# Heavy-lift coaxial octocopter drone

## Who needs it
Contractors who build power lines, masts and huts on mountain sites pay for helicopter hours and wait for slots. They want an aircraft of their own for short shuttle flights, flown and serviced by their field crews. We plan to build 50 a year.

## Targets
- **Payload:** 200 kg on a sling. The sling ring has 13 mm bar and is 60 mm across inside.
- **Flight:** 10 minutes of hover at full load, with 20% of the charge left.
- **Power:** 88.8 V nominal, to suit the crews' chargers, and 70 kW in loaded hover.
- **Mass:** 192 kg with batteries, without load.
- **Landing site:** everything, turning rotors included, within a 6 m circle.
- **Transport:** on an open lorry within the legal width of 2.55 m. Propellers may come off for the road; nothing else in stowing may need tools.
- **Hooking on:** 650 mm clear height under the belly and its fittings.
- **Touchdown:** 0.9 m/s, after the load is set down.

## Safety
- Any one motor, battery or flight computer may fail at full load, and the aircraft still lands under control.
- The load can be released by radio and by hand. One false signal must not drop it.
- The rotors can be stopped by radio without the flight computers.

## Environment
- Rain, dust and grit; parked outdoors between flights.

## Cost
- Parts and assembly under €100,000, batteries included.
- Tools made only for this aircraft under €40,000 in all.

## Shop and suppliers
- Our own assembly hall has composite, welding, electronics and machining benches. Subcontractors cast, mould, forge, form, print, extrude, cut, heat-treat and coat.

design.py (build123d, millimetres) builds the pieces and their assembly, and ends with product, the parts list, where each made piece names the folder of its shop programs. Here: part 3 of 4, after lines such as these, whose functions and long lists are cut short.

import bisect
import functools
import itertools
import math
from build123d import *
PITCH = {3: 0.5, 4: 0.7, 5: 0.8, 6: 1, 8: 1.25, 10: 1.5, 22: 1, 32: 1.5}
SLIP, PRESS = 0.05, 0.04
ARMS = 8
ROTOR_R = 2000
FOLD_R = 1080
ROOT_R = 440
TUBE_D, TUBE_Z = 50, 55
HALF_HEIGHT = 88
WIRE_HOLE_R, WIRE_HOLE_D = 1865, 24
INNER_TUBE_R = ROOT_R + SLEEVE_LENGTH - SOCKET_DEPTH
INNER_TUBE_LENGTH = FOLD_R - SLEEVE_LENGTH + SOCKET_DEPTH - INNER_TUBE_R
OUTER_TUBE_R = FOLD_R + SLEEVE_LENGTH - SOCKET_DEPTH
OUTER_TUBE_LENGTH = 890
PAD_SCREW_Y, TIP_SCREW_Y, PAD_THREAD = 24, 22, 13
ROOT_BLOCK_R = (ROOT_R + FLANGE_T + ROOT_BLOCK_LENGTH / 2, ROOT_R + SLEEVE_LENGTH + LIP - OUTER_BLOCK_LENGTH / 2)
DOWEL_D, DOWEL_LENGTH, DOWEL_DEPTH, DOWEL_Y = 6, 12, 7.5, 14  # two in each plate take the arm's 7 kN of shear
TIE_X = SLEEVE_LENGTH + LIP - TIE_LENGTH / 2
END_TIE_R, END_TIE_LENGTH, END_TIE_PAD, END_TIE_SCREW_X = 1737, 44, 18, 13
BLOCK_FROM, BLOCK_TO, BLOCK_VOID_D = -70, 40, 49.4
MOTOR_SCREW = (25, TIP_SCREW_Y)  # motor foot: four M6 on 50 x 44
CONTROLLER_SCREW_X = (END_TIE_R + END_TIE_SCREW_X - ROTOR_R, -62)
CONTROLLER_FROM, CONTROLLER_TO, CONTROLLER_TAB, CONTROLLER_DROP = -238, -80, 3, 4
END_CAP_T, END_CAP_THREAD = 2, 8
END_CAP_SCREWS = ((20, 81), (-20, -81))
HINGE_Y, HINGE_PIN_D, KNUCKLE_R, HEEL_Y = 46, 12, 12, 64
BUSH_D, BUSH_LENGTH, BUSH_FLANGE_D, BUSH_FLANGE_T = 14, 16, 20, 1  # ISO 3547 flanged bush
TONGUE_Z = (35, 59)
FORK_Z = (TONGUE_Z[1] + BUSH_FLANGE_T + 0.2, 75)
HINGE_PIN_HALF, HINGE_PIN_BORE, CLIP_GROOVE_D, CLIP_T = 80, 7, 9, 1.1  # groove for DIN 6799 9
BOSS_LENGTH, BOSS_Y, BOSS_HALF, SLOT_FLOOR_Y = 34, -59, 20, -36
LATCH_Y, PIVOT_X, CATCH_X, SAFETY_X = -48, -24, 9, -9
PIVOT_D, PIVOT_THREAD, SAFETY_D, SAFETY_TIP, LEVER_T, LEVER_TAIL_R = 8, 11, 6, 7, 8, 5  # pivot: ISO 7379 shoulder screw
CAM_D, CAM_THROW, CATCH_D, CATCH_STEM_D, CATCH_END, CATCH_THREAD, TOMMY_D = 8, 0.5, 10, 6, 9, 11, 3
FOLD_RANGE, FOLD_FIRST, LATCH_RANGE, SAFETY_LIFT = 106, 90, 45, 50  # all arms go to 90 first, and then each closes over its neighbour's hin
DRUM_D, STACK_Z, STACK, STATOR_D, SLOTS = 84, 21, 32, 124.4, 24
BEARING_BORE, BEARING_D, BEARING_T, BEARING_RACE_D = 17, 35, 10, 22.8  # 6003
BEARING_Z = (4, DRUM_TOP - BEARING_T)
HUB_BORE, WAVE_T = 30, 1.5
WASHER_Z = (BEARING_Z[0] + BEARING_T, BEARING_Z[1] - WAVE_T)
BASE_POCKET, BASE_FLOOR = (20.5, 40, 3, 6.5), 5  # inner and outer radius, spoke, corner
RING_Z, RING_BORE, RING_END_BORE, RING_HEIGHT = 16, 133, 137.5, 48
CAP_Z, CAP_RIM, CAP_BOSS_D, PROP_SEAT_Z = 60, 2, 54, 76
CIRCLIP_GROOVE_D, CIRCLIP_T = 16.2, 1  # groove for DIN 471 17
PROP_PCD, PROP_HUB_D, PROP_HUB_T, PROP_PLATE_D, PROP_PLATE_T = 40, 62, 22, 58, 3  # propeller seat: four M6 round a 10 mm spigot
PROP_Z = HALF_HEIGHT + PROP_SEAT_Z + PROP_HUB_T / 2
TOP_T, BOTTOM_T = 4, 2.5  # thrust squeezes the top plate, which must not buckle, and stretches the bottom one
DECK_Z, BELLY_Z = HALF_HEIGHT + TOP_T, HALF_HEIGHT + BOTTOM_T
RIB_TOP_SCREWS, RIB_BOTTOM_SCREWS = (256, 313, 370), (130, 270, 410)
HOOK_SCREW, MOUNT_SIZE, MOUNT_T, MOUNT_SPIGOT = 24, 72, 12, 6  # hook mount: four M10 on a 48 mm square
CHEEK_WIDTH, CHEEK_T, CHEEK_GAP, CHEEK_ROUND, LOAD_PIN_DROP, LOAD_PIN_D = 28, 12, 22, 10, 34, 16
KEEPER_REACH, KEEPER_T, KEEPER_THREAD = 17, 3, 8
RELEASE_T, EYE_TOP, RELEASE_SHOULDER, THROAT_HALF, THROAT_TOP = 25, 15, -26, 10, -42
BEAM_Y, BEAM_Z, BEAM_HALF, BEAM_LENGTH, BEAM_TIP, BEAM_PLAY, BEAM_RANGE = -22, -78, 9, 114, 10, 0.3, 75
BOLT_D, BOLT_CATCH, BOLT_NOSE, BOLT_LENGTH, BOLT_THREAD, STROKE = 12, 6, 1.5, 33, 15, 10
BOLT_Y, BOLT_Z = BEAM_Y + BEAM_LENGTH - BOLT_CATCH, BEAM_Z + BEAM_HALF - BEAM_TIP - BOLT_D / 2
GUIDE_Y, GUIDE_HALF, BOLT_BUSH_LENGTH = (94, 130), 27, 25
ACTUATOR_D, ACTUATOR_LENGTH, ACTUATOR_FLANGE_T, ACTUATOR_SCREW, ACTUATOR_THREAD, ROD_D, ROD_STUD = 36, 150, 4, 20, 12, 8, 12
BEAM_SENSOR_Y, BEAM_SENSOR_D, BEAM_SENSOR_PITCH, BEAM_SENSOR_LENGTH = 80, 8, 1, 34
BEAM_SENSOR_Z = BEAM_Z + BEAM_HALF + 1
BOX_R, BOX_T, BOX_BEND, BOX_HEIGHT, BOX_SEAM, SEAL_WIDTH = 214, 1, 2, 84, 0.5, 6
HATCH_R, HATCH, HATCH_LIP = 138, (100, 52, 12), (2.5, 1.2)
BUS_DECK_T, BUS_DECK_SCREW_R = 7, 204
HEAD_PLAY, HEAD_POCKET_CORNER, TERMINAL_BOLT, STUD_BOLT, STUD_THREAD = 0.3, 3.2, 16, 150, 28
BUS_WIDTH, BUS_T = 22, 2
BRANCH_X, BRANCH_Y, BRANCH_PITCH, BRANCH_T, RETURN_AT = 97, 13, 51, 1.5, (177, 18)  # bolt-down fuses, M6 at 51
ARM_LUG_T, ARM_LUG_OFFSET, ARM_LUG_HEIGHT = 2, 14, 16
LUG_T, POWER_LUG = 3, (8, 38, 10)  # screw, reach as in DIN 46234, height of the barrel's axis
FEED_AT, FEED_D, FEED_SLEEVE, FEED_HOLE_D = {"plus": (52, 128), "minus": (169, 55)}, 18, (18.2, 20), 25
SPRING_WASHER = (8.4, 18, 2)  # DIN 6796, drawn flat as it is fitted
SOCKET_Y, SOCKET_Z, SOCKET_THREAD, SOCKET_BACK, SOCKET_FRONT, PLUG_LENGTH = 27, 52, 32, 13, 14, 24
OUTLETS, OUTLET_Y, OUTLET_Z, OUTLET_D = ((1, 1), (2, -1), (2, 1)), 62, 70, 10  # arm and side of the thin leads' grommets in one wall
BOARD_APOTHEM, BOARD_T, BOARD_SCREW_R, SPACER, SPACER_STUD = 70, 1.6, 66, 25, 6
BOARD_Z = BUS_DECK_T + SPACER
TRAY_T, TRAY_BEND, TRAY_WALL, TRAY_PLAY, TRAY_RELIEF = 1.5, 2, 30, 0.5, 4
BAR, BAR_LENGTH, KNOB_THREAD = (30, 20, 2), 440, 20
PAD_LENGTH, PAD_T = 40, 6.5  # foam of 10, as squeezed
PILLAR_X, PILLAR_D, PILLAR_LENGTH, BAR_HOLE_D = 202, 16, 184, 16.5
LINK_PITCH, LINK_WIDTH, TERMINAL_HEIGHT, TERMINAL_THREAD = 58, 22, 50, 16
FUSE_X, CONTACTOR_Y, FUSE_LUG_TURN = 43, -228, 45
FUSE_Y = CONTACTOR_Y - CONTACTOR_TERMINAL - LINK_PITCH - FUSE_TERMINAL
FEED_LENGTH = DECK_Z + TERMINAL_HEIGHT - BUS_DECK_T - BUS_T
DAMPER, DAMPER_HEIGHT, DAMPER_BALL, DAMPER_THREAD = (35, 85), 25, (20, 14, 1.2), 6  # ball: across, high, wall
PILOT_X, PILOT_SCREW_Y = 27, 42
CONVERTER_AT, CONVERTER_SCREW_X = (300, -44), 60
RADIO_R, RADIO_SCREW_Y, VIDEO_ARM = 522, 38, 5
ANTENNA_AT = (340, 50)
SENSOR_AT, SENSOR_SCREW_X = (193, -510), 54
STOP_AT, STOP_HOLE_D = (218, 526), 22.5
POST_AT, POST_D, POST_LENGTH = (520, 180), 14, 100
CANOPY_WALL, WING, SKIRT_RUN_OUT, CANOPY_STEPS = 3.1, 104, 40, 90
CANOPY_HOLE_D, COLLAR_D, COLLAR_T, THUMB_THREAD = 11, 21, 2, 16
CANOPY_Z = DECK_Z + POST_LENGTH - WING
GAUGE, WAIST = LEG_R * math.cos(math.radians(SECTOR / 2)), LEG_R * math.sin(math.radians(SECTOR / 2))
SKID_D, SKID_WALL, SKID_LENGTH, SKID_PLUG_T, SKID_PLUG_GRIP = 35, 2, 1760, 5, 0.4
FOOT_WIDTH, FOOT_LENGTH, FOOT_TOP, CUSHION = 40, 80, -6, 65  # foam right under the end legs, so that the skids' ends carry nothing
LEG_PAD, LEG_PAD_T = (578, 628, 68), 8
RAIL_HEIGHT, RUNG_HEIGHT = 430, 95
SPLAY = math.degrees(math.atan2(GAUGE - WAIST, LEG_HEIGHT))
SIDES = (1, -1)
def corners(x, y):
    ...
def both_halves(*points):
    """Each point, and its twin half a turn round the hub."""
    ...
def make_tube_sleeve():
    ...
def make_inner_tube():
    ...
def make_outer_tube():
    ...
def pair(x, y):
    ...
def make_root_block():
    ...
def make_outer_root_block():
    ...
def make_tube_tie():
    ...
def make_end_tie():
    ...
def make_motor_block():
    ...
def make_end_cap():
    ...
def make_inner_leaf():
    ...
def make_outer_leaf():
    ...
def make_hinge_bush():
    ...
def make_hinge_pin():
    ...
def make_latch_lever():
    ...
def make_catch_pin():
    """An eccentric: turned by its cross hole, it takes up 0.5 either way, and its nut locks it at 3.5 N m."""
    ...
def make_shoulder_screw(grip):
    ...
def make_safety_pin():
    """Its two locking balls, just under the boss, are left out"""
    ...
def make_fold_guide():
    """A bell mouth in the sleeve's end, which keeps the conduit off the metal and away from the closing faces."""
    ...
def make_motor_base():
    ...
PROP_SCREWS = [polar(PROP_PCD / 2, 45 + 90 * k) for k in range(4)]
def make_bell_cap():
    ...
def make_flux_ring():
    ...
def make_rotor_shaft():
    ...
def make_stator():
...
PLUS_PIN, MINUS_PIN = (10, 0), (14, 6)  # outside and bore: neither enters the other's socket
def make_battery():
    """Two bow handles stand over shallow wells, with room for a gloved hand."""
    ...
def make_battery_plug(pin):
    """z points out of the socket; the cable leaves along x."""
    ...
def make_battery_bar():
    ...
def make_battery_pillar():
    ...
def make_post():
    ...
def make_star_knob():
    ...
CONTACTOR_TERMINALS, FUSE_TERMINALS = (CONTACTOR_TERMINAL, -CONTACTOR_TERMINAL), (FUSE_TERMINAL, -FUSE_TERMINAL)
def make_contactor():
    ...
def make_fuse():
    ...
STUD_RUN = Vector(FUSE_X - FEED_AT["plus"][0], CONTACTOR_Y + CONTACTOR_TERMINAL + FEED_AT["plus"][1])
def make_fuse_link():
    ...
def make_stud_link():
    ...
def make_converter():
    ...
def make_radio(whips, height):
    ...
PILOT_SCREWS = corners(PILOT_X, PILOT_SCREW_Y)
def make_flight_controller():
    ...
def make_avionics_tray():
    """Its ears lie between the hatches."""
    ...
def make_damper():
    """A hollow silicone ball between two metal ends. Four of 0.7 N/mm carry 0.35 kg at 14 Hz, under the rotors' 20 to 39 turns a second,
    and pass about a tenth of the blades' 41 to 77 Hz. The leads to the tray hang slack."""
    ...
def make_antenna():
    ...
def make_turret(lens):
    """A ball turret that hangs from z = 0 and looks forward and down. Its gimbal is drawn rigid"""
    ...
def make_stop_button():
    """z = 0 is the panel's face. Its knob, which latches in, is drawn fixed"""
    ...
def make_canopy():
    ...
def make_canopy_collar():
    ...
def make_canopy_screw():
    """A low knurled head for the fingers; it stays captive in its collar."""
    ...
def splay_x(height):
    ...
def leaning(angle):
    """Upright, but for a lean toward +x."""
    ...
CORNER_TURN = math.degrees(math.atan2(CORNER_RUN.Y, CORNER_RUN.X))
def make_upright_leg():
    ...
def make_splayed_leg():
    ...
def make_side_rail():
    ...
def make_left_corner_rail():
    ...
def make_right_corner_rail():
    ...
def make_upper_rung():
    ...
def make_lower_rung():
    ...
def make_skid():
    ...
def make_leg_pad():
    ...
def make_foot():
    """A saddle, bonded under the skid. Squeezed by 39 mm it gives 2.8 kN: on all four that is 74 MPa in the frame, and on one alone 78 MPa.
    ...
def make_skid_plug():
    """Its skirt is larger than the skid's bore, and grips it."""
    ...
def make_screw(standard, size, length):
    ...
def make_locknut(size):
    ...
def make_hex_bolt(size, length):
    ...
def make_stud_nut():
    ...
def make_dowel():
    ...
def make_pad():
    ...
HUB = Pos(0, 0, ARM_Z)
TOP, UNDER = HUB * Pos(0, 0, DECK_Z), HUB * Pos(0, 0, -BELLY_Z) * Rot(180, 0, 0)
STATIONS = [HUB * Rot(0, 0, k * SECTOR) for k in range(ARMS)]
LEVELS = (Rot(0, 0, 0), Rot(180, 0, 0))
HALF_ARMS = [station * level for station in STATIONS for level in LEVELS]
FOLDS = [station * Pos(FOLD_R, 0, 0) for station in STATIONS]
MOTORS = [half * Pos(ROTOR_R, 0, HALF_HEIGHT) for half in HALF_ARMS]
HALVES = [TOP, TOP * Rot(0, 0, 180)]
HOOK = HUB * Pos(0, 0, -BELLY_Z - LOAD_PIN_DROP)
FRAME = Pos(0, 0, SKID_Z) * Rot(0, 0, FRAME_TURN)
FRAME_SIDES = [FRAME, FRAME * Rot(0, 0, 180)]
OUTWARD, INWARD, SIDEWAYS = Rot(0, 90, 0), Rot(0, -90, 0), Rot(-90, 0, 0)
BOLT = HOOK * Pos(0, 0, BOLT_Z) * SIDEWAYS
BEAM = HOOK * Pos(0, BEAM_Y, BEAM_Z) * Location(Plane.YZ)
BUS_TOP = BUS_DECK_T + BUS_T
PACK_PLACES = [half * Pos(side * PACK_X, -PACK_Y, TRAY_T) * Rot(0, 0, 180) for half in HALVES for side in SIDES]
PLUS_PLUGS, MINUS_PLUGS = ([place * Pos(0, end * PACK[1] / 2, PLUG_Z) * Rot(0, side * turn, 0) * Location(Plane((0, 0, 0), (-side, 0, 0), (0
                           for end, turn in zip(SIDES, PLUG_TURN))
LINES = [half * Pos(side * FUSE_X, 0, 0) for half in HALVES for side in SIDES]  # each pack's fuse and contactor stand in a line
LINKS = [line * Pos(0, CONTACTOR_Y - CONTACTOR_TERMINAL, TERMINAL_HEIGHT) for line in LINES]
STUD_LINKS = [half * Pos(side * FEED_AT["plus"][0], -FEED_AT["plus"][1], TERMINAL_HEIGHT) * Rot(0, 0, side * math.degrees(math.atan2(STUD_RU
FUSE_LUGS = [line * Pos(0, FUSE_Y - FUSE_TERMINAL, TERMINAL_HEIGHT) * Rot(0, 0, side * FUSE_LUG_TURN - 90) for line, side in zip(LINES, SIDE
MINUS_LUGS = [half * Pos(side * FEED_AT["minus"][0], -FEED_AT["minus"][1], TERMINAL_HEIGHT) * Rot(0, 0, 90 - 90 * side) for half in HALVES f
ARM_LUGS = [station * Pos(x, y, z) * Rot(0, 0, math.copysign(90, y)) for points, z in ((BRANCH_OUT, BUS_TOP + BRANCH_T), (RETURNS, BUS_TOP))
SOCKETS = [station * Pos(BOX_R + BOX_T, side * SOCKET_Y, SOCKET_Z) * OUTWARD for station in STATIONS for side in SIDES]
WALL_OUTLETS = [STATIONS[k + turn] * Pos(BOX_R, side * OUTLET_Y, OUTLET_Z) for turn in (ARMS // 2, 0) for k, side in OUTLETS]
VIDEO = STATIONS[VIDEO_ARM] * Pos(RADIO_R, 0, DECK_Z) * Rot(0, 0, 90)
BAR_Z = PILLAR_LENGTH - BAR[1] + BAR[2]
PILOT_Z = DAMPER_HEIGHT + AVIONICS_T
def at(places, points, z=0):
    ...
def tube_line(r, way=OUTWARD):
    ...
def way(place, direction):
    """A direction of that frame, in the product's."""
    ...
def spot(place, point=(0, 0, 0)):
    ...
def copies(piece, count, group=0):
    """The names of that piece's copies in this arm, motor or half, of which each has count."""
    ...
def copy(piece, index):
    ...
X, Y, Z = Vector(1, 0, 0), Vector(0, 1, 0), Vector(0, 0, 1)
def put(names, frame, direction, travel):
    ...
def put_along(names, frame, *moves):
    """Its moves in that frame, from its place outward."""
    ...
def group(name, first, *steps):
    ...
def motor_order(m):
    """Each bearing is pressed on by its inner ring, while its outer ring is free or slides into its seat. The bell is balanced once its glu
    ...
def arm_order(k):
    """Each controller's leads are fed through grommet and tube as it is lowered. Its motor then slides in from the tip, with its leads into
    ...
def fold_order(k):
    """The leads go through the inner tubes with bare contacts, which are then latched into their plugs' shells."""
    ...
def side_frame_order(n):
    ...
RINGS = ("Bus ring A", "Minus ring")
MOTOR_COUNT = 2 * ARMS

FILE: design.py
def assembly_order():
    def above(piece, count, travel=30):
        return put(copies(piece, count), HUB, Z, travel)

    def below(piece, count, travel=30):
        return put(copies(piece, count), HUB, -Z, travel)

    steps = [side_frame_order(0), side_frame_order(1), *(step for m in range(2 * ARMS) for step in motor_order(m)), *(step for k in range(ARMS) for step in arm_order(k))]
    for n, ring in enumerate(RINGS):
        steps.append(group(ring, f"{ring}-1", put(copies("Terminal bolt", MOTOR_COUNT, n), HUB, -Z, 25), *(put(copies(piece, 4, n), HUB, up, STUD_BOLT + 5) for piece, up in (("Stud screw", -Z), ("Feed stud", Z), ("Stud sleeve", Z)))))
    steps += [group(f"fuse post {m + 1}", copy("Fuse washer", m), put(copies("Terminal bolt", MOTOR_COUNT, 2)[m], HUB, -Z, 25)) for m in range(MOTOR_COUNT)]
    fittings = [step for k, arm in enumerate(STATIONS) for step in (put(copies("Motor socket", 2, k), arm, X, 20), put(copies("Socket nut", 2, k), arm, -X, 14))]
    fittings += [put(copy("Outlet grommet", n), outlet, X, 10) for n, outlet in enumerate(WALL_OUTLETS)]
    steps += [group("bus", "Bus deck-1", *(put(copy("Bus wall", n), HUB, Y * side, 20) for n, side in enumerate(SIDES)), put([f"@{ring}" for ring in RINGS], HUB, Z, 10),
                    put([f"@fuse post {m + 1}" for m in range(MOTOR_COUNT)], HUB, Z, 10), above("Branch fuse", MOTOR_COUNT), above("Arm lug", 2 * MOTOR_COUNT),
                    above("Terminal nut", 3 * MOTOR_COUNT), above("Board spacer", ARMS), *fittings, above("Wall seal", 1)),
              group("deck", "Top plate-1", above("Feed grommet", 8), above("Post", 6), above("Battery pillar", 2), below("Post screw", 6), below("Pillar screw", 2))]
    steps += [group("actuator", ["Release actuator-1", "Actuator rod-1"], put("Release bolt-1", HUB, -Y, 15)),
              group("release", "Release body-1", put("Bolt bush-1", HUB, Y, 40), below("Load beam", 1, 50), put("Beam pivot-1", HUB, X, 40), put("Beam nut-1", HUB, -X, 15),
                    put("@actuator", HUB, Y, 50), put(copies("Actuator screw", 2), HUB, Y, 20), above("Beam sensor", 1)),
              group("canopy", "Canopy-1", above("Canopy collar", 4))]
    steps += [{"put": ["@side frame 1"]}, put(copies("Upper rung", 2) + copies("Lower rung", 2), FRAME, -X, 20), put("@side frame 2", FRAME, -X, 20), above("Leg pad", ARMS)]
    steps += [below("Foot", 4), *(put(copy("Skid plug", n), FRAME_SIDES[n // 2], Y * SIDES[n % 2], 20) for n in range(4))]
    steps += [above("Bottom plate", 1), above("Rib", ARMS), below("Lower rib screw", 3 * ARMS), above("Hook spider", 1, 100), below("Hook mount", 1), below("Hook screw", 4, 50),
              *(put(f"@inner arm {k + 1}", arm, X, 195) for k, arm in enumerate(STATIONS)), below("Lower root screw", 2 * ARMS),
              *(put_along(copies("Leg screw", 2, k), arm, Z * -30, X * -120) for k, arm in enumerate(STATIONS)),
              put(["Camera-1", "Searchlight-1"], HUB, -Z, 20), below("Turret screw", 4), above("Turret nut", 4), below("Stop button", 1, 50), above("Stop button nut", 1, 50),
              put("@bus", HUB, Z, 110), above("Deck screw", ARMS, 100),
              put("@deck", HUB, Z, 80), above("Upper root screw", 4 * ARMS), above("Upper rib screw", 3 * ARMS),
              above("Hub board", 1, 80), above("Board screw", ARMS, 80), above("Opening grommet", 1), above("Hatch cover", ARMS),
              # With all root and leg screws tight, and the bus box shut against chips, each dowel hole is drilled and reamed tight through plate and block together, to a depth stop; then the plate alone is opened to H7.
              above("Root dowel", 2 * ARMS, 15), put(copies("Root dowel", 2 * ARMS, 1), HUB, -Z, 15),
              above("Battery tray", 2), above("Mirrored tray", 2), above("Tray screw", 16), above("Contactor", 4), above("Fuse", 4), above("Converter", 2), above("Radio", 2), above("Stop receiver", 2), above("Video transmitter", 1),
              above("Unit screw", len(UNIT_SCREWS), 60), above("Fuse link", 4), above("Stud link", 4), above("Power lug", 8), above("Link screw", 16), above("Stud washer", 8), above("Stud nut", 8),
              above("Damper", 4), above("Avionics tray", 1), above("Damper screw", 4),
              above("Flight controller", 2), above("Flight controller screw", 4), above("RTK antenna", 2),
              put("@release", HUB, -Z, 40), put("Load pin-1", HUB, -Y, 60), put("Keeper screw-1", HUB, -Y, 30), put("Load pin clip-1", HUB, -Z, 20)]
    steps += [step for k in range(ARMS) for step in fold_order(k)]
    for level, (propeller, up) in enumerate((("Upper propeller", Z), ("Lower propeller", -Z))):
        motors = range(level, 2 * ARMS, 2)
        steps += [put(copies(propeller, ARMS), HUB, up, 30), put([copy("Propeller plate", m) for m in motors], HUB, up, 10),
                  put([screw for m in motors for screw in copies("Propeller screw", 4, m)], HUB, up, 40)]
    steps += [above("Battery", 4, 60), *(put(copy(piece, n), plug, Z, 20) for piece, plugs in (("Battery plug", PLUS_PLUGS), ("Minus plug", MINUS_PLUGS)) for n, plug in enumerate(plugs))]
    steps += [group(f"bar {n + 1}", copy("Battery bar", n), put(copies("Bar pad", 2, n), HUB, -Z, 10)) for n in range(2)]
    return steps + [put(["@bar 1", "@bar 2"], HUB, Z, 30), above("Star knob", 2, 50), put("@canopy", HUB, Z, 260), above("Canopy screw", 4)]

def all_joins():
    joins = []
    for m in range(2 * ARMS):
        k, level, one = m // 2, m % 2, lambda piece: copy(piece, m)
        root, inner, outer = copies("Tube sleeve", 6, k)[level::2]
        ties = copies("Tube tie", 2, k)
        joins += [[a, b, "glue"] for a, b in ((root, one("Inner tube")), (inner, one("Inner tube")), (inner, copy("Inner leaf", k)), (outer, copy("Outer leaf", k)),
                                              (outer, one("Outer tube")), (one("Stator"), one("Motor base")), (one("Flux ring"), one("Bell cap")), (one("Magnet ring"), one("Flux ring")),
                                              *((ring, one("Motor base")) for ring in copies("Bearing outer ring", 2, m)), *zip(copies("Fold guide", 4, k)[level::2], (inner, outer)),
                                              (copy("Root block", k), root), (copy("Outer root block", k), root), (ties[0], inner), (ties[1], outer),
                                              (copy("End tie", k), one("Outer tube")), (copy("Motor block", k), one("Outer tube")), (one("Fuse washer"), "Bus deck-1"))]
        joins += [[a, b, "press"] for a, b in ((one("Hinge bush"), copy("Outer leaf", k)), (one("Rotor shaft"), one("Bell cap")),
                                               *((ring, one("Rotor shaft")) for ring in copies("Bearing inner ring", 2, m)),
                                               *((copies("Root dowel", MOTOR_COUNT, n)[m], copy("Root block", k)) for n in range(2)))]
        joins += [[one("Circlip"), one("Rotor shaft"), "snap"], [one("Hinge clip"), copy("Hinge pin", k), "snap"]]
    joins += [[piece, "Bus deck-1", "glue"] for piece in (*(f"{ring}-1" for ring in RINGS), *copies("Bus wall", 2))]
    joins += [[sleeve, stud, "glue"] for sleeve, stud in zip(copies("Stud sleeve", len(FEEDS)), copies("Feed stud", len(FEEDS)))]
    joins += [[collar, "Canopy-1", "glue"] for collar in copies("Canopy collar", 4)]
    for n in range(2):  # TIG fillets all round each cope
        uprights, splayed = copies("Upright leg", 2, n), copies("Splayed leg", 2, n)
        pads = [copy("Leg pad", (k + 4 * n) % ARMS) for k in (7, 0, 6, 1)]
        seams = [*((leg, copy("Skid", n)) for leg in uprights + splayed), *((leg, copy("Side rail", n)) for leg in uprights), *zip(uprights + splayed, pads)]
        for end, rail in enumerate(("Left corner rail", "Right corner rail")):
            seams += [(copy(rail, n), uprights[end]), (copy(rail, n), splayed[end]), *((copy(rung, (end + n) % 2), splayed[end]) for rung in ("Upper rung", "Lower rung"))]
        joins += [[a, b, "weld"] for a, b in seams] + [[one, copy("Skid", n), how] for piece, how in (("Foot", "glue"), ("Skid plug", "press")) for one in copies(piece, 2, n)]
        joins += [[pad, copy("Battery bar", n), "glue"] for pad in copies("Bar pad", 2, n)]
    plugs = (("Battery plug", "Battery", 4), ("Minus plug", "Battery", 4), ("Motor plug", "Motor socket", MOTOR_COUNT))  # pushed in by hand and held by a latch of their own
    joins += [[copy(plug, n), copy(socket, n), "press"] for plug, socket, count in plugs for n in range(count)]
    return joins + [["Load pin clip-1", "Load pin-1", "snap"], ["Bolt bush-1", "Release body-1", "press"]]


def all_bodies():
    bodies = {"frame": ["Bottom plate-1"], "hook": ["Release body-1", "Beam sensor-1", "Release actuator-1", *copies("Actuator screw", 2), "Bolt bush-1", "Beam pivot-1", "Beam nut-1"],
              "bolt": ["Release bolt-1", "Actuator rod-1"], "beam": ["Load beam-1"]}
    for k in range(ARMS):
        each = {"Outer leaf": 1, "Catch pin": 1, "Hinge bush": 2, "Outer tube": 2, "End tie": 1, "Motor block": 1, "End cap": 1, "End cap screw": 2, "Sleeve grommet": 2,
                "Speed controller": 2, "Controller screw": 8, "Motor base": 2, "Motor screw": 8, "Stator": 2, "Wave washer": 2, "Thrust ring": 2, "Bearing outer ring": 4}
        bodies[f"arm {k + 1}"] = ([name for piece, count in each.items() for name in copies(piece, count, k)] + copies("Tube sleeve", 6, k)[4:] + copies("Fold guide", 4, k)[2:]
                                  + copies("Tube tie", 2, k)[1:] + copies("Latch nut", 2, k)[1:])
        bodies[f"latch {k + 1}"], bodies[f"safety pin {k + 1}"] = [copy("Latch lever", k)], [copy("Safety pin", k)]
    for m, rotor in enumerate(ROTORS):
        each = {"Bell cap": 1, "Flux ring": 1, "Magnet ring": 1, "Rotor shaft": 1, "Circlip": 1, "Bearing inner ring": 2, "Propeller plate": 1, "Propeller screw": 4}
        bodies[rotor] = [name for piece, count in each.items() for name in copies(piece, count, m)] + [copy(("Upper propeller", "Lower propeller")[m % 2], m // 2)]
    return bodies


ROTORS = [f"{level} rotor {k + 1}" for k in range(ARMS) for level in ("upper", "lower")]


def all_joints():
    joints, stops = [], []
    for k, fold in enumerate(FOLDS):
        n, leaves, lever = k + 1, [copy("Outer leaf", k), copy("Inner leaf", k)], copy("Latch lever", k)
        unlocked = {f"safety pin {n}": SAFETY_LIFT, f"latch {n}": LATCH_RANGE}
        near, far = (k + 1) % ARMS + 1, (k + 2) % ARMS + 1
        room = {f"upper rotor {far}": -20, f"lower rotor {far}": 20, f"safety pin {near}": SAFETY_LIFT, f"latch {near}": LATCH_RANGE, f"fold {near}": FOLD_FIRST,
                f"upper rotor {n}": 90, f"lower rotor {n}": 90}
        joints += [{"name": f"fold {n}", "type": "hinge", "on": "frame", "moves": f"arm {n}", "at": spot(fold, (0, HINGE_Y, 0)), "axis": [0, 0, 1], "range": [0, FOLD_RANGE],
                    "after": {**room, **unlocked}, "holds_by": [lever, copy("Catch pin", k)]},
                   {"name": f"latch {n}", "type": "hinge", "on": "frame", "moves": f"latch {n}", "at": spot(fold, (PIVOT_X, LATCH_Y, 0)), "axis": [0, 0, -1], "range": [0, LATCH_RANGE],
                    "after": {f"safety pin {n}": SAFETY_LIFT}, "holds_by": [copy("Safety pin", k), lever]},
                   {"name": f"safety pin {n}", "type": "slide", "on": "frame", "moves": f"safety pin {n}", "at": spot(fold, (SAFETY_X, LATCH_Y, 0)), "axis": [0, 0, 1],
                    "range": [0, SAFETY_LIFT], "comes_out": True}]
        stops += [{"joint": f"fold {n}", "at": end, "between": leaves} for end in (0, FOLD_RANGE)]
        stops += [{"joint": f"latch {n}", "at": 0, "between": [lever, copy("Catch pin", k)]}, {"joint": f"latch {n}", "at": LATCH_RANGE, "between": [lever, leaves[1]]},
                  {"joint": f"safety pin {n}", "at": 0, "between": [copy("Safety pin", k), leaves[1]]}]
    joints += [{"name": rotor, "type": "hinge", "on": f"arm {m // 2 + 1}", "moves": rotor, "at": spot(MOTORS[m], (0, 0, STACK_Z)), "axis": way(MOTORS[m], -Z)} for m, rotor in enumerate(ROTORS)]
    joints += [{"name": "hook swing", "type": "hinge", "on": "frame", "moves": "hook", "at": spot(HOOK), "axis": [0, 1, 0], "slack": True},
               {"name": "release", "type": "slide", "on": "hook", "moves": "bolt", "at": spot(BOLT), "axis": [0, 1, 0], "range": [0, STROKE]},
               {"name": "load beam", "type": "hinge", "on": "hook", "moves": "beam", "at": spot(BEAM), "axis": [-1, 0, 0], "range": [0, BEAM_RANGE],
                "after": {"release": STROKE}, "holds_by": ["Release bolt-1", "Load beam-1"]}]
    stops += [{"joint": "load beam", "at": end, "between": ["Load beam-1", "Release body-1"]} for end in (0, BEAM_RANGE)]
    return joints, stops


# ---------------------------------------------------------------- list of pieces

def made(name, material, finish, **more):
    return {name: {"folder": name.lower().replace(" ", "_"), "material": material, "finish": finish, **more}}


def bought(name, what, finish=None, material=None, grams=None, **more):
    return {name: {"bought": what, **{key: value for key, value in (("finish", finish), ("material", material), ("grams", grams)) if value}, **more}}


def thread(male, size, start, end):
    return {"male": male, "d": size, "pitch": PITCH[size], "from": list(start), "to": list(end)}


def terminal_threads(places):
    return [thread(False, 8, (0, y, TERMINAL_HEIGHT), (0, y, TERMINAL_HEIGHT - TERMINAL_THREAD)) for y in places]


# Each of these that is tapped into metal goes in with medium-strength threadlocker
SCREWS = {
    "End cap screw": ("ISO7380", 4, 8), "Controller screw": ("ISO7380", 6, 12), "Motor screw": ("ISO4762", 6, 16),
    "Propeller screw": ("ISO7380", 6, 35), "Upper root screw": ("ISO4762", 6, 14), "Lower root screw": ("ISO7380", 6, 12), "Leg screw": ("ISO4762", 6, 20),
    "Upper rib screw": ("ISO7380", 5, 12), "Lower rib screw": ("ISO7380", 5, 12), "Deck screw": ("ISO7380", 5, 16), "Hook screw": ("ISO4762", 10, 40),
    "Keeper screw": ("ISO7380", 4, 10), "Board screw": ("ISO7380", 3, 8), "Tray screw": ("ISO7380", 4, 6),
    "Unit screw": ("ISO4762", 4, 8), "Turret screw": ("ISO4762", 4, 14), "Link screw": ("ISO7380", 8, 16), "Damper screw": ("ISO7380", 4, 8),
    "Flight controller screw": ("ISO4762", 3, 6), "Post screw": ("ISO7380", 6, 16), "Pillar screw": ("ISO7380", 8, 16), "Actuator screw": ("ISO7380", 5, 12),
}
ALLOY, STRONG_ALLOY, SHEET_ALLOY = "aluminium 6061-T6", "aluminium 7075-T6", "aluminium 5052-H32"
BLACK, BRIGHT, CARBON = "black anodised", "aluminium", "#17181a plastic"


def all_pieces():
    pieces = [made(name, ALLOY, BRIGHT) for name in ("Tube sleeve", "Tube tie", "End tie", "Inner leaf", "Outer leaf", "Rib", "Hook spider", "Battery pillar", "Battery bar", "Post")]
    pieces += [made(name, ALLOY, BLACK) for name in ("Root block", "Outer root block", "Motor block", "End cap", "Motor base", "Bell cap", "Propeller plate", "Top plate", "Bottom plate", "Avionics tray")]
    pieces += [made(name, ALLOY, "black paint") for name in ("Skid", "Upright leg", "Splayed leg", "Side rail", "Left corner rail", "Right corner rail", "Upper rung", "Lower rung", "Leg pad")]
    pieces += [made(name, "copper", "tin") for name in (*RINGS, "Fuse link", "Stud link")] + [made("Feed stud", ALLOY, "tin"), made("Bus wall", SHEET_ALLOY, BRIGHT)]
    pieces += [made("Canopy", "ASA", "#e63a32 plastic"), made("Release body", STRONG_ALLOY, BRIGHT), made("Hook mount", STRONG_ALLOY, BRIGHT), made("Battery tray", SHEET_ALLOY, BRIGHT),
               made("Mirrored tray", SHEET_ALLOY, BRIGHT), made("Canopy collar", ALLOY, "#e63a32 paint"), made("Flux ring", "mild steel S235", "black paint"),
               *(made(name, "stainless steel 420", "stainless steel") for name in ("Rotor shaft", "Hinge pin", "Latch lever", "Catch pin", "Release bolt", "Load beam")), made("Bus deck", "phenolic laminate", "brown plastic"), made("Hub board", "FR4", "green plastic")]
    pieces += [bought(name, f"{standard} M{size}x{length}") for name, (standard, size, length) in SCREWS.items()]
    motor = "frameless outrunner motor 133 x 32, 24 slots, 28 N42SH magnets, 33 rpm/V, 24S 88.8 V 4.5 kW, 10 kW peak"
    actuator = "electric linear actuator with ball screw, return spring, end switch and pull knob, 10 mm stroke, 500 N, 12 V 3 A"
    pieces += [
        bought("Inner tube", f"carbon fibre tube 50 x 46 x {INNER_TUBE_LENGTH}", CARBON, "carbon fibre", 243),
        bought("Outer tube", f"carbon fibre tube 50 x 47 x {OUTER_TUBE_LENGTH}, with a 24 mm side hole", CARBON, "carbon fibre", 315),
        bought("Upper propeller", "carbon propeller 57 x 26 inch, clockwise", CARBON, "carbon fibre", 440),
        bought("Lower propeller", "carbon propeller 57 x 26 inch, counter-clockwise", CARBON, "carbon fibre", 440),
        bought("Stator", motor, "copper", "steel", 1300), bought("Magnet ring", motor, "nickel", "steel", 290),
        bought("Speed controller", "potted field-oriented motor controller with 1.9 m leads, 24S, up to 120 V, 80 A, 150 A peak, isolated PWM and CAN inputs, either of which commands it", BLACK, "aluminium", 480),
        bought("Bearing outer ring", "BEARING 6003"), bought("Bearing inner ring", "BEARING 6003"),  # sealed on both sides
        bought("Wave washer", "bearing preload wave washer 28 x 34.5, 3 free, 1.5 fitted", "steel", "spring steel", 1),
        bought("Thrust ring", "hardened shim ring 28 x 34.5 x 1.5", "steel", "steel", 4), bought("Root dowel", f"ISO2338 {DOWEL_D}x{DOWEL_LENGTH}"),
        bought("Circlip", "circlip DIN 471 17", "blackened steel", "spring steel", 1, flexible=True),
        bought("Hinge clip", "DIN6799 9"), bought("Load pin clip", "DIN6799 12"), bought("Latch nut", "ISO7040 M6"), bought("Beam nut", "ISO7040 M6"), bought("Turret nut", "ISO10511 M4"),
        *(bought(name, f"hardened shoulder screw ISO 7379 8 x {grip}, M6", "zinc steel", "steel", grams, threads=[thread(True, 6, (0, 0, -grip), (0, 0, -grip - PIVOT_THREAD))])
          for name, grip, grams in (("Latch pivot", 2 * BOSS_HALF, 22), ("Beam pivot", RELEASE_T, 16))),
        bought("Fold guide", "nylon bell-mouth cable bushing 49 x 23", "black plastic", "PA6", 6),
        bought("Hinge bush", "PTFE-lined steel flanged bush 12 x 14 x 17", "steel", "steel", 6), bought("Bolt bush", "PTFE-lined steel bush 12 x 14 x 25", "steel", "steel", 7),
        bought("Safety pin", "ball-lock pin 6 x 40", "stainless steel", "stainless steel", 22),
        bought("Sleeve grommet", "rubber saddle grommet 24", "black rubber", "rubber EPDM", 3), bought("Feed grommet", f"rubber grommet {FEED_HOLE_D}", "black rubber", "rubber EPDM", 2),
        bought("Opening grommet", "clear silicone membrane grommet 158", "clear", "silicone", 60), bought("Outlet grommet", "rubber grommet 10", "black rubber", "rubber EPDM", 1),
        bought("Wall seal", "EPDM foam edge seal for 1 mm sheet, 1420 long", "black rubber", "foam", 31), bought("Hatch cover", "oblong rubber blanking grommet 100 x 52", "black rubber", "rubber EPDM", 17),
        bought("Foot", f"microcellular polyurethane skid buffer for {SKID_D} mm tube, {FOOT_LENGTH} long, 2.8 kN and 52 J at 39 mm", "black rubber", "foam", 92), bought("Skid plug", f"rubber tube end plug {SKID_D} x {SKID_WALL}", "black rubber", "rubber EPDM", 9),
        bought("Terminal bolt", f"ISO4017 M6x{TERMINAL_BOLT}"), bought("Terminal nut", "ISO7040 M6"), bought("Fuse washer", "copper washer 6.4 x 18 x 2", "tin", "copper", 4),
        bought("Stud screw", f"hexagon bolt ISO 4014 M8 x {STUD_BOLT}, 8.8", "zinc steel", "steel", 65, threads=[thread(True, 8, (0, 0, STUD_THREAD - STUD_BOLT), (0, 0, -STUD_BOLT))]),
        bought("Stud washer", "conical spring washer DIN 6796 8, 2.6 free, 2 fitted", "zinc steel", "spring steel", 3), bought("Stud nut", "ISO4032 M8"),
        bought("Stud sleeve", f"glass-epoxy insulating tube {FEED_SLEEVE[0]} x {FEED_SLEEVE[1]} x {FEED_LENGTH - 1}", "green plastic", "phenolic laminate", 13),
        bought("Bar pad", "self-adhesive EPDM foam pad 30 x 40 x 10", "black rubber", "foam", 2),
        bought("Arm lug", "crimp cable lug 16 mm2, M6, 90 degrees", "tin", "copper", 7), bought("Power lug", "crimp cable lug 70 mm2, M8", "tin", "copper", 38),
        bought("Branch fuse", "bolt-down fuse 120 V DC 125 A, M6 at 51", "green plastic", "PA6", 12),
        bought("Motor socket", "sealed keyed panel socket, 2 x 150 A and 5 signal contacts, M32", "black plastic", "PA6", 30, threads=[thread(True, SOCKET_THREAD, (0, 0, 0), (0, 0, -SOCKET_BACK))]),
        bought("Socket nut", "ring nut M32 x 1.5", "black plastic", "PA6", 3, threads=[thread(False, SOCKET_THREAD, (0, 0, 0), (0, 0, 6))]),
        bought("Motor plug", "sealed keyed latching plug, 2 x 150 A and 5 signal contacts", "orange plastic", "PA6", 30),
        bought("Canopy screw", f"captive knurled thumb screw M6 x {THUMB_THREAD}, with locking patch", "#e63a32 paint", "stainless steel", 17, threads=[thread(True, 6, (0, 0, 0), (0, 0, -THUMB_THREAD))]),
        bought("Board spacer", "nylon spacer M3 x 25, male-female", "white plastic", "PA6", 1,
               threads=[thread(True, 3, (0, 0, 0), (0, 0, -SPACER_STUD)), thread(False, 3, (0, 0, SPACER), (0, 0, SPACER - 8))]),
        bought("Battery", "lithium semi-solid battery pack 24S 88.8 V 48 Ah, 288 A, 480 A peak, with BMS protection, ideal diode, thermistors, and an enable input that pre-charges and then switches its outlet", "dark grey plastic", "ABS", 15300),
        bought("Battery plug", "single-pole latching battery plug 150 V 350 A, 700 A for 30 s, keyed plus", "orange plastic", "PA6", 60),
        bought("Minus plug", "single-pole latching battery plug 150 V 350 A, 700 A for 30 s, keyed minus", "black plastic", "PA6", 60),
        bought("Star knob", f"star knob screw 50, M8 x {KNOB_THREAD}, with locking patch", "black plastic", "PA6", 45, threads=[thread(True, 8, (0, 0, 0), (0, 0, -KNOB_THREAD))]),
        bought("Contactor", "DC contactor relay 150 V 500 A, 1000 A for 30 s, coil 12 V 0.3 A, with a make and a mirror auxiliary contact", "black plastic", "PA6", 430, threads=terminal_threads(CONTACTOR_TERMINALS)),
        bought("Fuse", "fuse 150 V 350 A in its holder", "white plastic", "PA6", 170, threads=terminal_threads(FUSE_TERMINALS)),
        bought("Converter", "isolated DC-DC converter 60-120 V to 12 V 10 A", "aluminium", "aluminium", 260),
        bought("Flight controller", "flight controller with three IMUs, barometer, RTK receiver, three CAN ports, eight PWM outputs and eight lines in and out, 5 V 1 A", "orange plastic", "aluminium", 110),
        bought("Radio", "telemetry radio, 20 km, 5 V 0.5 A", "dark grey plastic", "aluminium", 90),
        bought("Video transmitter", "digital video radio, 20 km, 8 Mbit/s, Ethernet, 12 V 10 W", "dark grey plastic", "aluminium", 100),
        bought("Stop receiver", "flight-termination radio receiver, 12 V 0.05 A, with two 3 A contacts that open on its coded stop, one that closes on its coded arming, and a link-good output", "red plastic", "ABS", 60),
        bought("RTK antenna", "RTK GNSS antenna, M6 stud", "white plastic", "ASA", 80, threads=[thread(True, 6, (0, 0, 0), (0, 0, -12))]),
        bought("Damper", "hollow silicone vibration mount 20 x 25, M4, 30 Shore A, 0.7 N/mm", "black rubber", "aluminium", 5,
               threads=[thread(True, 4, (0, 0, 0), (0, 0, -DAMPER_THREAD)), thread(False, 4, (0, 0, DAMPER_HEIGHT), (0, 0, DAMPER_HEIGHT - DAMPER_THREAD))]),
        bought("Camera", "ball turret camera 12 V 6 W, H.265, with an Ethernet and 12 V outlet", "#8d9a9a plastic", "PC", 450), bought("Searchlight", "ball turret LED searchlight 12 V 30 W", "#8d9a9a plastic", "aluminium", 520),
        bought("Stop button", "emergency stop switch, 22 mm, four positive-opening break contacts, 12 V 3 A", "red plastic", "PA6", 45, threads=[thread(True, 22, (0, 0, 0), (0, 0, -14))]),
        bought("Stop button nut", "ring nut M22 x 1", "black plastic", "PA6", 3, threads=[thread(False, 22, (0, 0, 0), (0, 0, 7))]),
        bought("Load pin", "load-measuring pin sensor 16 x 46, 10 kN, 12 V, CAN", "stainless steel", "stainless steel", 130),
        bought("Beam sensor", "inductive sensor M8 x 1 x 34, flush, 2 mm, two wires, 12 V", "stainless steel", "stainless steel", 12,
               threads=[{**thread(True, BEAM_SENSOR_D, (0, 0, BEAM_SENSOR_LENGTH), (0, 0, 0)), "pitch": BEAM_SENSOR_PITCH}]),
        bought("Release actuator", actuator, "dark grey paint", "aluminium", 460),
        bought("Actuator rod", actuator, "steel", "steel", 75, threads=[thread(True, 6, (0, 0, 0), (0, 0, -ROD_STUD))]),
    ]
    return {name: entry for piece in pieces for name, entry in piece.items()}


if __name__ == "__main__":
    screw = {name: make_screw(*size) for name, size in SCREWS.items()}
    terminal_bolt, dowel, nut = make_hex_bolt(6, TERMINAL_BOLT), make_dowel(), {size: make_locknut(size) for size in (4, 6)}
    sleeve, inner_tube, outer_tube, fold_guide = make_tube_sleeve(), make_inner_tube(), make_outer_tube(), make_fold_guide()
    root_block, outer_block, tie, end_tie, block, end_cap = make_root_block(), make_outer_root_block(), make_tube_tie(), make_end_tie(), make_motor_block(), make_end_cap()
    inner_leaf, outer_leaf, bush, hinge_pin, lever, safety_pin = make_inner_leaf(), make_outer_leaf(), make_hinge_bush(), make_hinge_pin(), make_latch_lever(), make_safety_pin()
    pivot, catch_pin = make_shoulder_screw(2 * BOSS_HALF), make_catch_pin()
    base, cap, flux_ring, shaft, stator, magnets = make_motor_base(), make_bell_cap(), make_flux_ring(), make_rotor_shaft(), make_stator(), make_magnet_ring()
    inner_ring, outer_ring = make_ring(BEARING_BORE, BEARING_RACE_D, BEARING_T), make_ring(BEARING_RACE_D + 0.2, BEARING_D, BEARING_T)
    wave_washer, thrust_ring = (make_ring(28, BEARING_D - 0.5, WAVE_T) for _ in range(2))
    circlip, hinge_clip = make_clip(CIRCLIP_GROOVE_D, 22, CIRCLIP_T, 3), make_clip(CLIP_GROOVE_D, 18.5, CLIP_T, 7.6)
    upper_propeller, lower_propeller, propeller_plate, controller, sleeve_grommet = make_propeller(1), make_propeller(-1), make_propeller_plate(), make_controller(), make_sleeve_grommet()
    rib, arm_lug, power_lug, spacer, feed_stud, feed_grommet = make_rib(), make_arm_lug(), make_lug(*POWER_LUG), make_spacer(), make_feed_stud(), make_grommet(FEED_HOLE_D, TOP_T)
    bus_wall, branch_fuse, fuse_washer, outlet_grommet = make_bus_wall(), make_branch_fuse(), make_ring(6.4, 18, BUS_T), make_grommet(OUTLET_D, BOX_T)
    stud_bolt, stud_sleeve, stud_washer, stud_nut = make_hex_bolt(8, STUD_BOLT), make_ring(*FEED_SLEEVE, FEED_LENGTH - 1), make_ring(*SPRING_WASHER), make_stud_nut()
    hatch_cover, stud_link, mirrored_tray = make_hatch_cover(), make_stud_link(), make_mirrored_tray()
    motor_socket, socket_nut, motor_plug = make_motor_socket(), make_ring(SOCKET_THREAD, 39, 6), make_motor_plug()
    tray, battery, plus_plug, minus_plug, bar, pad = make_battery_tray(), make_battery(), make_battery_plug(PLUS_PIN), make_battery_plug(MINUS_PIN), make_battery_bar(), make_pad()
    battery_pillar, post, knob, contactor, fuse, fuse_link = make_battery_pillar(), make_post(), make_star_knob(), make_contactor(), make_fuse(), make_fuse_link()
    converter, radio, receiver, pilot, damper, antenna = make_converter(), make_radio((10, -10), 95), make_radio((10,), 70), make_flight_controller(), make_damper(), make_antenna()
    collar, canopy_screw = make_canopy_collar(), make_canopy_screw()
    skid, upright_leg, splayed_leg, side_rail, leg_pad, foot = make_skid(), make_upright_leg(), make_splayed_leg(), make_side_rail(), make_leg_pad(), make_foot()
    left_rail, right_rail, upper_rung, lower_rung, skid_plug = make_left_corner_rail(), make_right_corner_rail(), make_upper_rung(), make_lower_rung(), make_skid_plug()
    sleeve_places = [(ROOT_R, OUTWARD), (FOLD_R, INWARD), (FOLD_R, OUTWARD)]
    end_caps = [station * Location(Plane.YZ.offset(ROTOR_R + BLOCK_TO)) for station in STATIONS]
    undersides = [station * Pos(0, 0, -BELLY_Z) * Rot(180, 0, 0) for station in STATIONS]
    beneath_top = HUB * Pos(0, 0, HALF_HEIGHT)
    flip, about = Rot(180, 0, 0), Rot(0, 0, 180)

    assembly = Compound(children=[
        *[station * level * Pos(r, 0, TUBE_Z) * turn * sleeve for station in STATIONS for r, turn in sleeve_places for level in LEVELS],  # Tube sleeve
        *[place * inner_tube for place in tube_line(INNER_TUBE_R)],  # Inner tube
        *[place * outer_tube for place in tube_line(OUTER_TUBE_R)],  # Outer tube
        *[station * level * Pos(r, 0, TUBE_Z) * turn * fold_guide for station in STATIONS for r, turn in sleeve_places[1:] for level in LEVELS],  # Fold guide
        *[place * root_block for place in at(STATIONS, [(ROOT_BLOCK_R[0], 0)])],  # Root block
        *[place * about * outer_block for place in at(STATIONS, [(ROOT_BLOCK_R[1], 0)])],  # Outer root block
        *[place * dowel for level in LEVELS for place in at([station * level for station in STATIONS], ROOT_DOWELS, HALF_HEIGHT - DOWEL_DEPTH)],  # Root dowel
        *[fold * Rot(0, 0, turn) * Pos(-TIE_X, 0, 0) * tie for fold in FOLDS for turn in (0, 180)],  # Tube tie
        *[place * about * end_tie for place in at(STATIONS, [(END_TIE_R, 0)])],  # End tie
        *[place * block for place in at(STATIONS, [(ROTOR_R, 0)])],  # Motor block
        *[place * end_cap for place in end_caps],  # End cap
        *[place * screw["End cap screw"] for place in at(end_caps, END_CAP_SCREWS, END_CAP_T)],  # End cap screw
        *[fold * inner_leaf for fold in FOLDS],  # Inner leaf
        *[fold * outer_leaf for fold in FOLDS],  # Outer leaf
        *[fold * Pos(0, HINGE_Y, 0) * level * Pos(0, 0, TONGUE_Z[1]) * bush for fold in FOLDS for level in LEVELS],  # Hinge bush
        *[fold * Pos(0, HINGE_Y, 0) * hinge_pin for fold in FOLDS],  # Hinge pin
        *[fold * Pos(0, HINGE_Y, up * (FORK_Z[1] + 0.1 + CLIP_T / 2) - CLIP_T / 2) * Rot(0, 0, -90) * hinge_clip for fold in FOLDS for up in SIDES],  # Hinge clip
        *[fold * Pos(PIVOT_X, LATCH_Y, 0) * lever for fold in FOLDS],  # Latch lever
        *[fold * Pos(PIVOT_X, LATCH_Y, BOSS_HALF) * pivot for fold in FOLDS],  # Latch pivot
        *[fold * Pos(CATCH_X, LATCH_Y + CAM_THROW, 0) * catch_pin for fold in FOLDS],  # Catch pin
        *[place * flip * nut[6] for place in at(FOLDS, [(PIVOT_X, LATCH_Y), (CATCH_X, LATCH_Y + CAM_THROW)], -BOSS_HALF)],  # Latch nut
        *[fold * Pos(SAFETY_X, LATCH_Y, BOSS_HALF) * safety_pin for fold in FOLDS],  # Safety pin
        *[half * Pos(WIRE_HOLE_R, 0, TUBE_Z) * sleeve_grommet for half in HALF_ARMS],  # Sleeve grommet
        *[seat * controller for seat in MOTORS],  # Speed controller
        *[place * screw["Controller screw"] for place in at(MOTORS, [point for x in CONTROLLER_SCREW_X for point in pair(x, TIP_SCREW_Y)], CONTROLLER_TAB)],  # Controller screw
        *[seat * base for seat in MOTORS],  # Motor base
        *[place * screw["Motor screw"] for place in at(MOTORS, corners(*MOTOR_SCREW), BASE_FLOOR)],  # Motor screw
        *[seat * stator for seat in MOTORS],  # Stator
        *[seat * Pos(0, 0, z) * outer_ring for seat in MOTORS for z in BEARING_Z],  # Bearing outer ring
        *[seat * Pos(0, 0, z) * inner_ring for seat in MOTORS for z in BEARING_Z],  # Bearing inner ring
        *[seat * Pos(0, 0, WASHER_Z[1 - m % 2]) * wave_washer for m, seat in enumerate(MOTORS)],  # Wave washer
        *[seat * Pos(0, 0, WASHER_Z[m % 2]) * thrust_ring for m, seat in enumerate(MOTORS)],  # Thrust ring
        *[seat * Pos(0, 0, BEARING_Z[0] - CIRCLIP_T) * circlip for seat in MOTORS],  # Circlip
        *[seat * shaft for seat in MOTORS],  # Rotor shaft
        *[seat * cap for seat in MOTORS],  # Bell cap
        *[seat * Pos(0, 0, RING_Z) * flux_ring for seat in MOTORS],  # Flux ring
        *[seat * magnets for seat in MOTORS],  # Magnet ring
        *[station * Pos(ROTOR_R, 0, PROP_Z) * Rot(0, 0, 90) * upper_propeller for station in STATIONS],  # Upper propeller
        *[station * Pos(ROTOR_R, 0, -PROP_Z) * Rot(0, 0, 90) * lower_propeller for station in STATIONS],  # Lower propeller
        *[seat * Pos(0, 0, PROP_SEAT_Z + PROP_HUB_T) * propeller_plate for seat in MOTORS],  # Propeller plate
        *[place * screw["Propeller screw"] for place in at(MOTORS, PROP_SCREWS, PROP_SEAT_Z + PROP_HUB_T + PROP_PLATE_T)],  # Propeller screw
        HUB * Pos(0, 0, -BELLY_Z) * make_bottom_plate(),  # Bottom plate-1
        beneath_top * make_top_plate(),  # Top plate-1
        *[station * Rot(90, 0, 0) * rib for station in STATIONS],  # Rib
        *[place * screw["Upper rib screw"] for place in at(STATIONS, [(r, 0) for r in RIB_TOP_SCREWS], DECK_Z)],  # Upper rib screw
        *[place * screw["Lower rib screw"] for place in at(undersides, [(r, 0) for r in RIB_BOTTOM_SCREWS])],  # Lower rib screw
        *[place * screw["Upper root screw"] for place in at(STATIONS, ROOT_SCREWS, DECK_Z)],  # Upper root screw
        *[place * screw["Lower root screw"] for place in at(undersides, ROOT_SCREWS[:2])],  # Lower root screw
        *[place * screw["Leg screw"] for place in at(undersides, ROOT_SCREWS[2:], LEG_PAD_T)],  # Leg screw
        HUB * Pos(0, 0, -HALF_HEIGHT) * make_hook_spider(),  # Hook spider-1
        HUB * Pos(0, 0, -BELLY_Z) * make_hook_mount(),  # Hook mount-1
        *[place * screw["Hook screw"] for place in at([UNDER], corners(HOOK_SCREW, HOOK_SCREW), MOUNT_T)],  # Hook screw
        HOOK * Rot(90, 0, 0) * make_load_pin(),  # Load pin-1
        HOOK * Pos(0, KEEPER_AT[1] - KEEPER_T, KEEPER_REACH) * Rot(90, 0, 0) * screw["Keeper screw"],  # Keeper screw-1
        HOOK * Pos(0, CHEEK_GAP / 2 + CHEEK_T + 0.08, 0) * SIDEWAYS * Rot(0, 0, -90) * make_clip(12, 23, 1.3, 10.4),  # Load pin clip-1
        HOOK * make_release_body(),  # Release body-1
        BEAM * make_load_beam(),  # Load beam-1
        BEAM * Pos(0, 0, RELEASE_T / 2) * make_shoulder_screw(RELEASE_T),  # Beam pivot-1

        BEAM * Pos(0, 0, -RELEASE_T / 2) * flip * nut[6],  # Beam nut-1
        HOOK * Pos(0, BEAM_SENSOR_Y, BEAM_SENSOR_Z) * make_beam_sensor(),  # Beam sensor-1
        BOLT * Pos(0, 0, GUIDE_Y[0]) * make_ring(BOLT_D, BUSH_D + PRESS, BOLT_BUSH_LENGTH),  # Bolt bush-1
        BOLT * Pos(0, 0, BOLT_Y) * make_release_bolt(),  # Release bolt-1
        BOLT * Pos(0, 0, GUIDE_Y[1]) * make_release_actuator(),  # Release actuator-1
        BOLT * Pos(0, 0, BOLT_Y + BOLT_LENGTH) * make_actuator_rod(),  # Actuator rod-1
        *[place * screw["Actuator screw"] for place in at([BOLT], both_halves((0, ACTUATOR_SCREW)), GUIDE_Y[1] + ACTUATOR_FLANGE_T)],  # Actuator screw
        HUB * make_bus_deck(),  # Bus deck-1
        *[HUB * Rot(0, 0, turn) * bus_wall for turn in (0, 180)],  # Bus wall
        HUB * Pos(0, 0, BOX_HEIGHT) * make_wall_seal(),  # Wall seal-1
        *[place * screw["Deck screw"] for place in at([HUB], BUS_DECK_SCREWS, BUS_DECK_T)],  # Deck screw
        HUB * Pos(0, 0, BUS_DECK_T) * make_bus_ring_a(),  # Bus ring A-1
        HUB * Pos(0, 0, BUS_DECK_T) * make_minus_ring(),  # Minus ring-1
        *[place * feed_stud for place in at([HUB], FEEDS, BUS_TOP)],  # Feed stud
        *[place * stud_sleeve for place in at([HUB], FEEDS, BUS_TOP)],  # Stud sleeve
        *[place * flip * stud_bolt for place in at([HUB], FEEDS, BUS_DECK_T)],  # Stud screw
        *[place * stud_washer for place in at([TOP], FEEDS, TERMINAL_HEIGHT + LUG_T)],  # Stud washer
        *[place * stud_nut for place in at([TOP], FEEDS, TERMINAL_HEIGHT + LUG_T + SPRING_WASHER[2])],  # Stud nut
        *[place * fuse_washer for place in at(STATIONS, BRANCH_OUT, BUS_DECK_T)],  # Fuse washer
        *[place * branch_fuse for place in at(STATIONS, BRANCH_IN, BUS_TOP)],  # Branch fuse
        *[place * arm_lug for place in ARM_LUGS],  # Arm lug
        *[place * flip * terminal_bolt for place in at([HUB], BUS_BOLTS, BUS_DECK_T)],  # Terminal bolt
        *[place * nut[6] for place in at(STATIONS, BRANCH_IN, BUS_TOP + BRANCH_T) + at(ARM_LUGS, [(0, 0)], ARM_LUG_T)],  # Terminal nut
        *[place * motor_socket for place in SOCKETS],  # Motor socket
        *[place * Pos(0, 0, -BOX_T) * flip * socket_nut for place in SOCKETS],  # Socket nut
        *[place * Pos(0, 0, SOCKET_FRONT) * motor_plug for place in SOCKETS],  # Motor plug
        *[place * OUTWARD * outlet_grommet for place in WALL_OUTLETS],  # Outlet grommet
        *[place * spacer for place in at([HUB], BOARD_SCREWS, BUS_DECK_T)],  # Board spacer
        HUB * Pos(0, 0, BOARD_Z) * make_hub_board(),  # Hub board-1
        *[place * screw["Board screw"] for place in at([HUB], BOARD_SCREWS, BOARD_Z + BOARD_T)],  # Board screw
        *[place * feed_grommet for place in at([beneath_top], FEEDS)],  # Feed grommet
        beneath_top * make_opening_grommet(),  # Opening grommet-1
        *[place * hatch_cover for place in at(STATIONS, [(HATCH_R, 0)], HALF_HEIGHT)],  # Hatch cover
        *[place * Pos(0, 0, -TRAY_T) * tray for place in PACK_PLACES[::2]],  # Battery tray
        *[place * Pos(0, 0, -TRAY_T) * mirrored_tray for place in PACK_PLACES[1::2]],  # Mirrored tray
        *[place * screw["Tray screw"] for place in at([TOP], TRAY_SCREWS, TRAY_T)],  # Tray screw
        *[place * battery for place in PACK_PLACES],  # Battery
        *[place * plus_plug for place in PLUS_PLUGS],  # Battery plug
        *[place * minus_plug for place in MINUS_PLUGS],  # Minus plug
        *[place * battery_pillar for place in at([TOP], PILLARS)],  # Battery pillar
        *[place * flip * screw["Pillar screw"] for place in at([beneath_top], PILLARS)],  # Pillar screw
        *[place * bar for place in at([TOP], PILLARS, BAR_Z + BAR[1] / 2)],  # Battery bar
        *[place * pad for place in at(HALVES, [(PILLAR_X, side * (BAR_LENGTH - PAD_LENGTH) / 2) for side in SIDES], BAR_Z)],  # Bar pad
        *[place * knob for place in at([TOP], PILLARS, BAR_Z + BAR[1])],  # Star knob
        *[place * contactor for place in at(LINES, [(0, CONTACTOR_Y)])],  # Contactor
        *[place * fuse for place in at(LINES, [(0, FUSE_Y)])],  # Fuse
        *[place * fuse_link for place in LINKS],  # Fuse link
        *[place * stud_link for place in STUD_LINKS],  # Stud link
        *[place * power_lug for place in FUSE_LUGS + MINUS_LUGS],  # Power lug
        *[place * Pos(0, 0, LUG_T) * screw["Link screw"] for place in FUSE_LUGS + at(LINKS, [(0, 0), (0, -LINK_PITCH)]) + at(STUD_LINKS, [(0, -STUD_RUN.length)])],  # Link screw
        *[place * converter for place in at(HALVES, [CONVERTER_AT])],  # Converter
        *[place * radio for place in at(HALVES, [(0, -RADIO_R)])],  # Radio
        *[place * Rot(0, 0, 90) * receiver for place in at(HALVES, [(RADIO_R, 0)])],  # Stop receiver
        VIDEO * radio,  # Video transmitter-1
        *[place * screw["Unit screw"] for place in at([TOP], UNIT_SCREWS, 3)],  # Unit screw
        *[place * damper for place in at([TOP], corners(*DAMPER))],  # Damper
        TOP * Pos(0, 0, DAMPER_HEIGHT) * make_avionics_tray(),  # Avionics tray-1
        *[place * screw["Damper screw"] for place in at([TOP], corners(*DAMPER), PILOT_Z)],  # Damper screw
        *[place * pilot for place in at(HALVES, [(PILOT_X, 0)], PILOT_Z)],  # Flight controller
        *[place * screw["Flight controller screw"] for place in at([TOP], PILOT_SCREWS, PILOT_Z + 3)],  # Flight controller screw
        *[place * post for place in at([TOP], POSTS)],  # Post
        *[place * flip * screw["Post screw"] for place in at([beneath_top], POSTS)],  # Post screw
        *[place * antenna for place in at(HALVES, [ANTENNA_AT], POST_LENGTH)],  # RTK antenna
        HUB * Pos(-SENSOR_AT[0], SENSOR_AT[1], -BELLY_Z) * make_turret(36),  # Camera-1
        HUB * Pos(*SENSOR_AT, -BELLY_Z) * make_turret(52),  # Searchlight-1
        *[place * flip * screw["Turret screw"] for place in at([HUB], SENSOR_SCREWS, -BELLY_Z - 4)],  # Turret screw
        *[place * nut[4] for place in at([HUB], SENSOR_SCREWS, -HALF_HEIGHT)],  # Turret nut
        HUB * Pos(*STOP_AT, -BELLY_Z) * flip * make_stop_button(),  # Stop button-1
        HUB * Pos(*STOP_AT, -HALF_HEIGHT) * make_ring(22, 29, 7),  # Stop button nut-1
        HUB * Pos(0, 0, CANOPY_Z) * make_canopy(),  # Canopy-1
        *[place * collar for place in at([TOP], corners(*POST_AT), POST_LENGTH)],  # Canopy collar
        *[place * canopy_screw for place in at([TOP], corners(*POST_AT), POST_LENGTH + CANOPY_WALL + COLLAR_T)],  # Canopy screw
        *[side * Pos(GAUGE, 0, 0) * skid for side in FRAME_SIDES],  # Skid
        *[side * Pos(GAUGE, end * GAUGE, 0) * foot for side in FRAME_SIDES for end in SIDES],  # Foot
        *[side * Pos(GAUGE, end * SKID_LENGTH / 2, 0) * Rot(-end * 90, 0, 0) * skid_plug for side in FRAME_SIDES for end in SIDES],  # Skid plug
        *[side * Location(Plane((GAUGE, end * WAIST, 0), Z, Y)) * upright_leg for side in FRAME_SIDES for end in (-1, 1)],  # Upright leg
        *[side * Location(Plane((GAUGE, end * GAUGE, 0), leaning(-SPLAY), -Y)) * splayed_leg for side in FRAME_SIDES for end in (-1, 1)],  # Splayed leg
        *[side * Pos(GAUGE, -WAIST, RAIL_HEIGHT) * Rot(0, 0, 90) * side_rail for side in FRAME_SIDES],  # Side rail
        *[side * Pos(GAUGE, -WAIST, RAIL_HEIGHT) * Rot(0, 0, -CORNER_TURN) * left_rail for side in FRAME_SIDES],  # Left corner rail
        *[side * Pos(GAUGE, WAIST, RAIL_HEIGHT) * Rot(0, 0, CORNER_TURN) * right_rail for side in FRAME_SIDES],  # Right corner rail
        *[side * Pos(-splay_x(RAIL_HEIGHT), -GAUGE, RAIL_HEIGHT) * upper_rung for side in FRAME_SIDES],  # Upper rung
        *[side * Pos(-splay_x(RUNG_HEIGHT), -GAUGE, RUNG_HEIGHT) * lower_rung for side in FRAME_SIDES],  # Lower rung
        *[station * Pos(0, 0, -BELLY_Z) * leg_pad for station in STATIONS],  # Leg pad
    ])

    joints, stops = all_joints()
    product = {
        "name": "Heavy-lift coaxial octocopter",
        "yearly": 50,
        "balances": True,
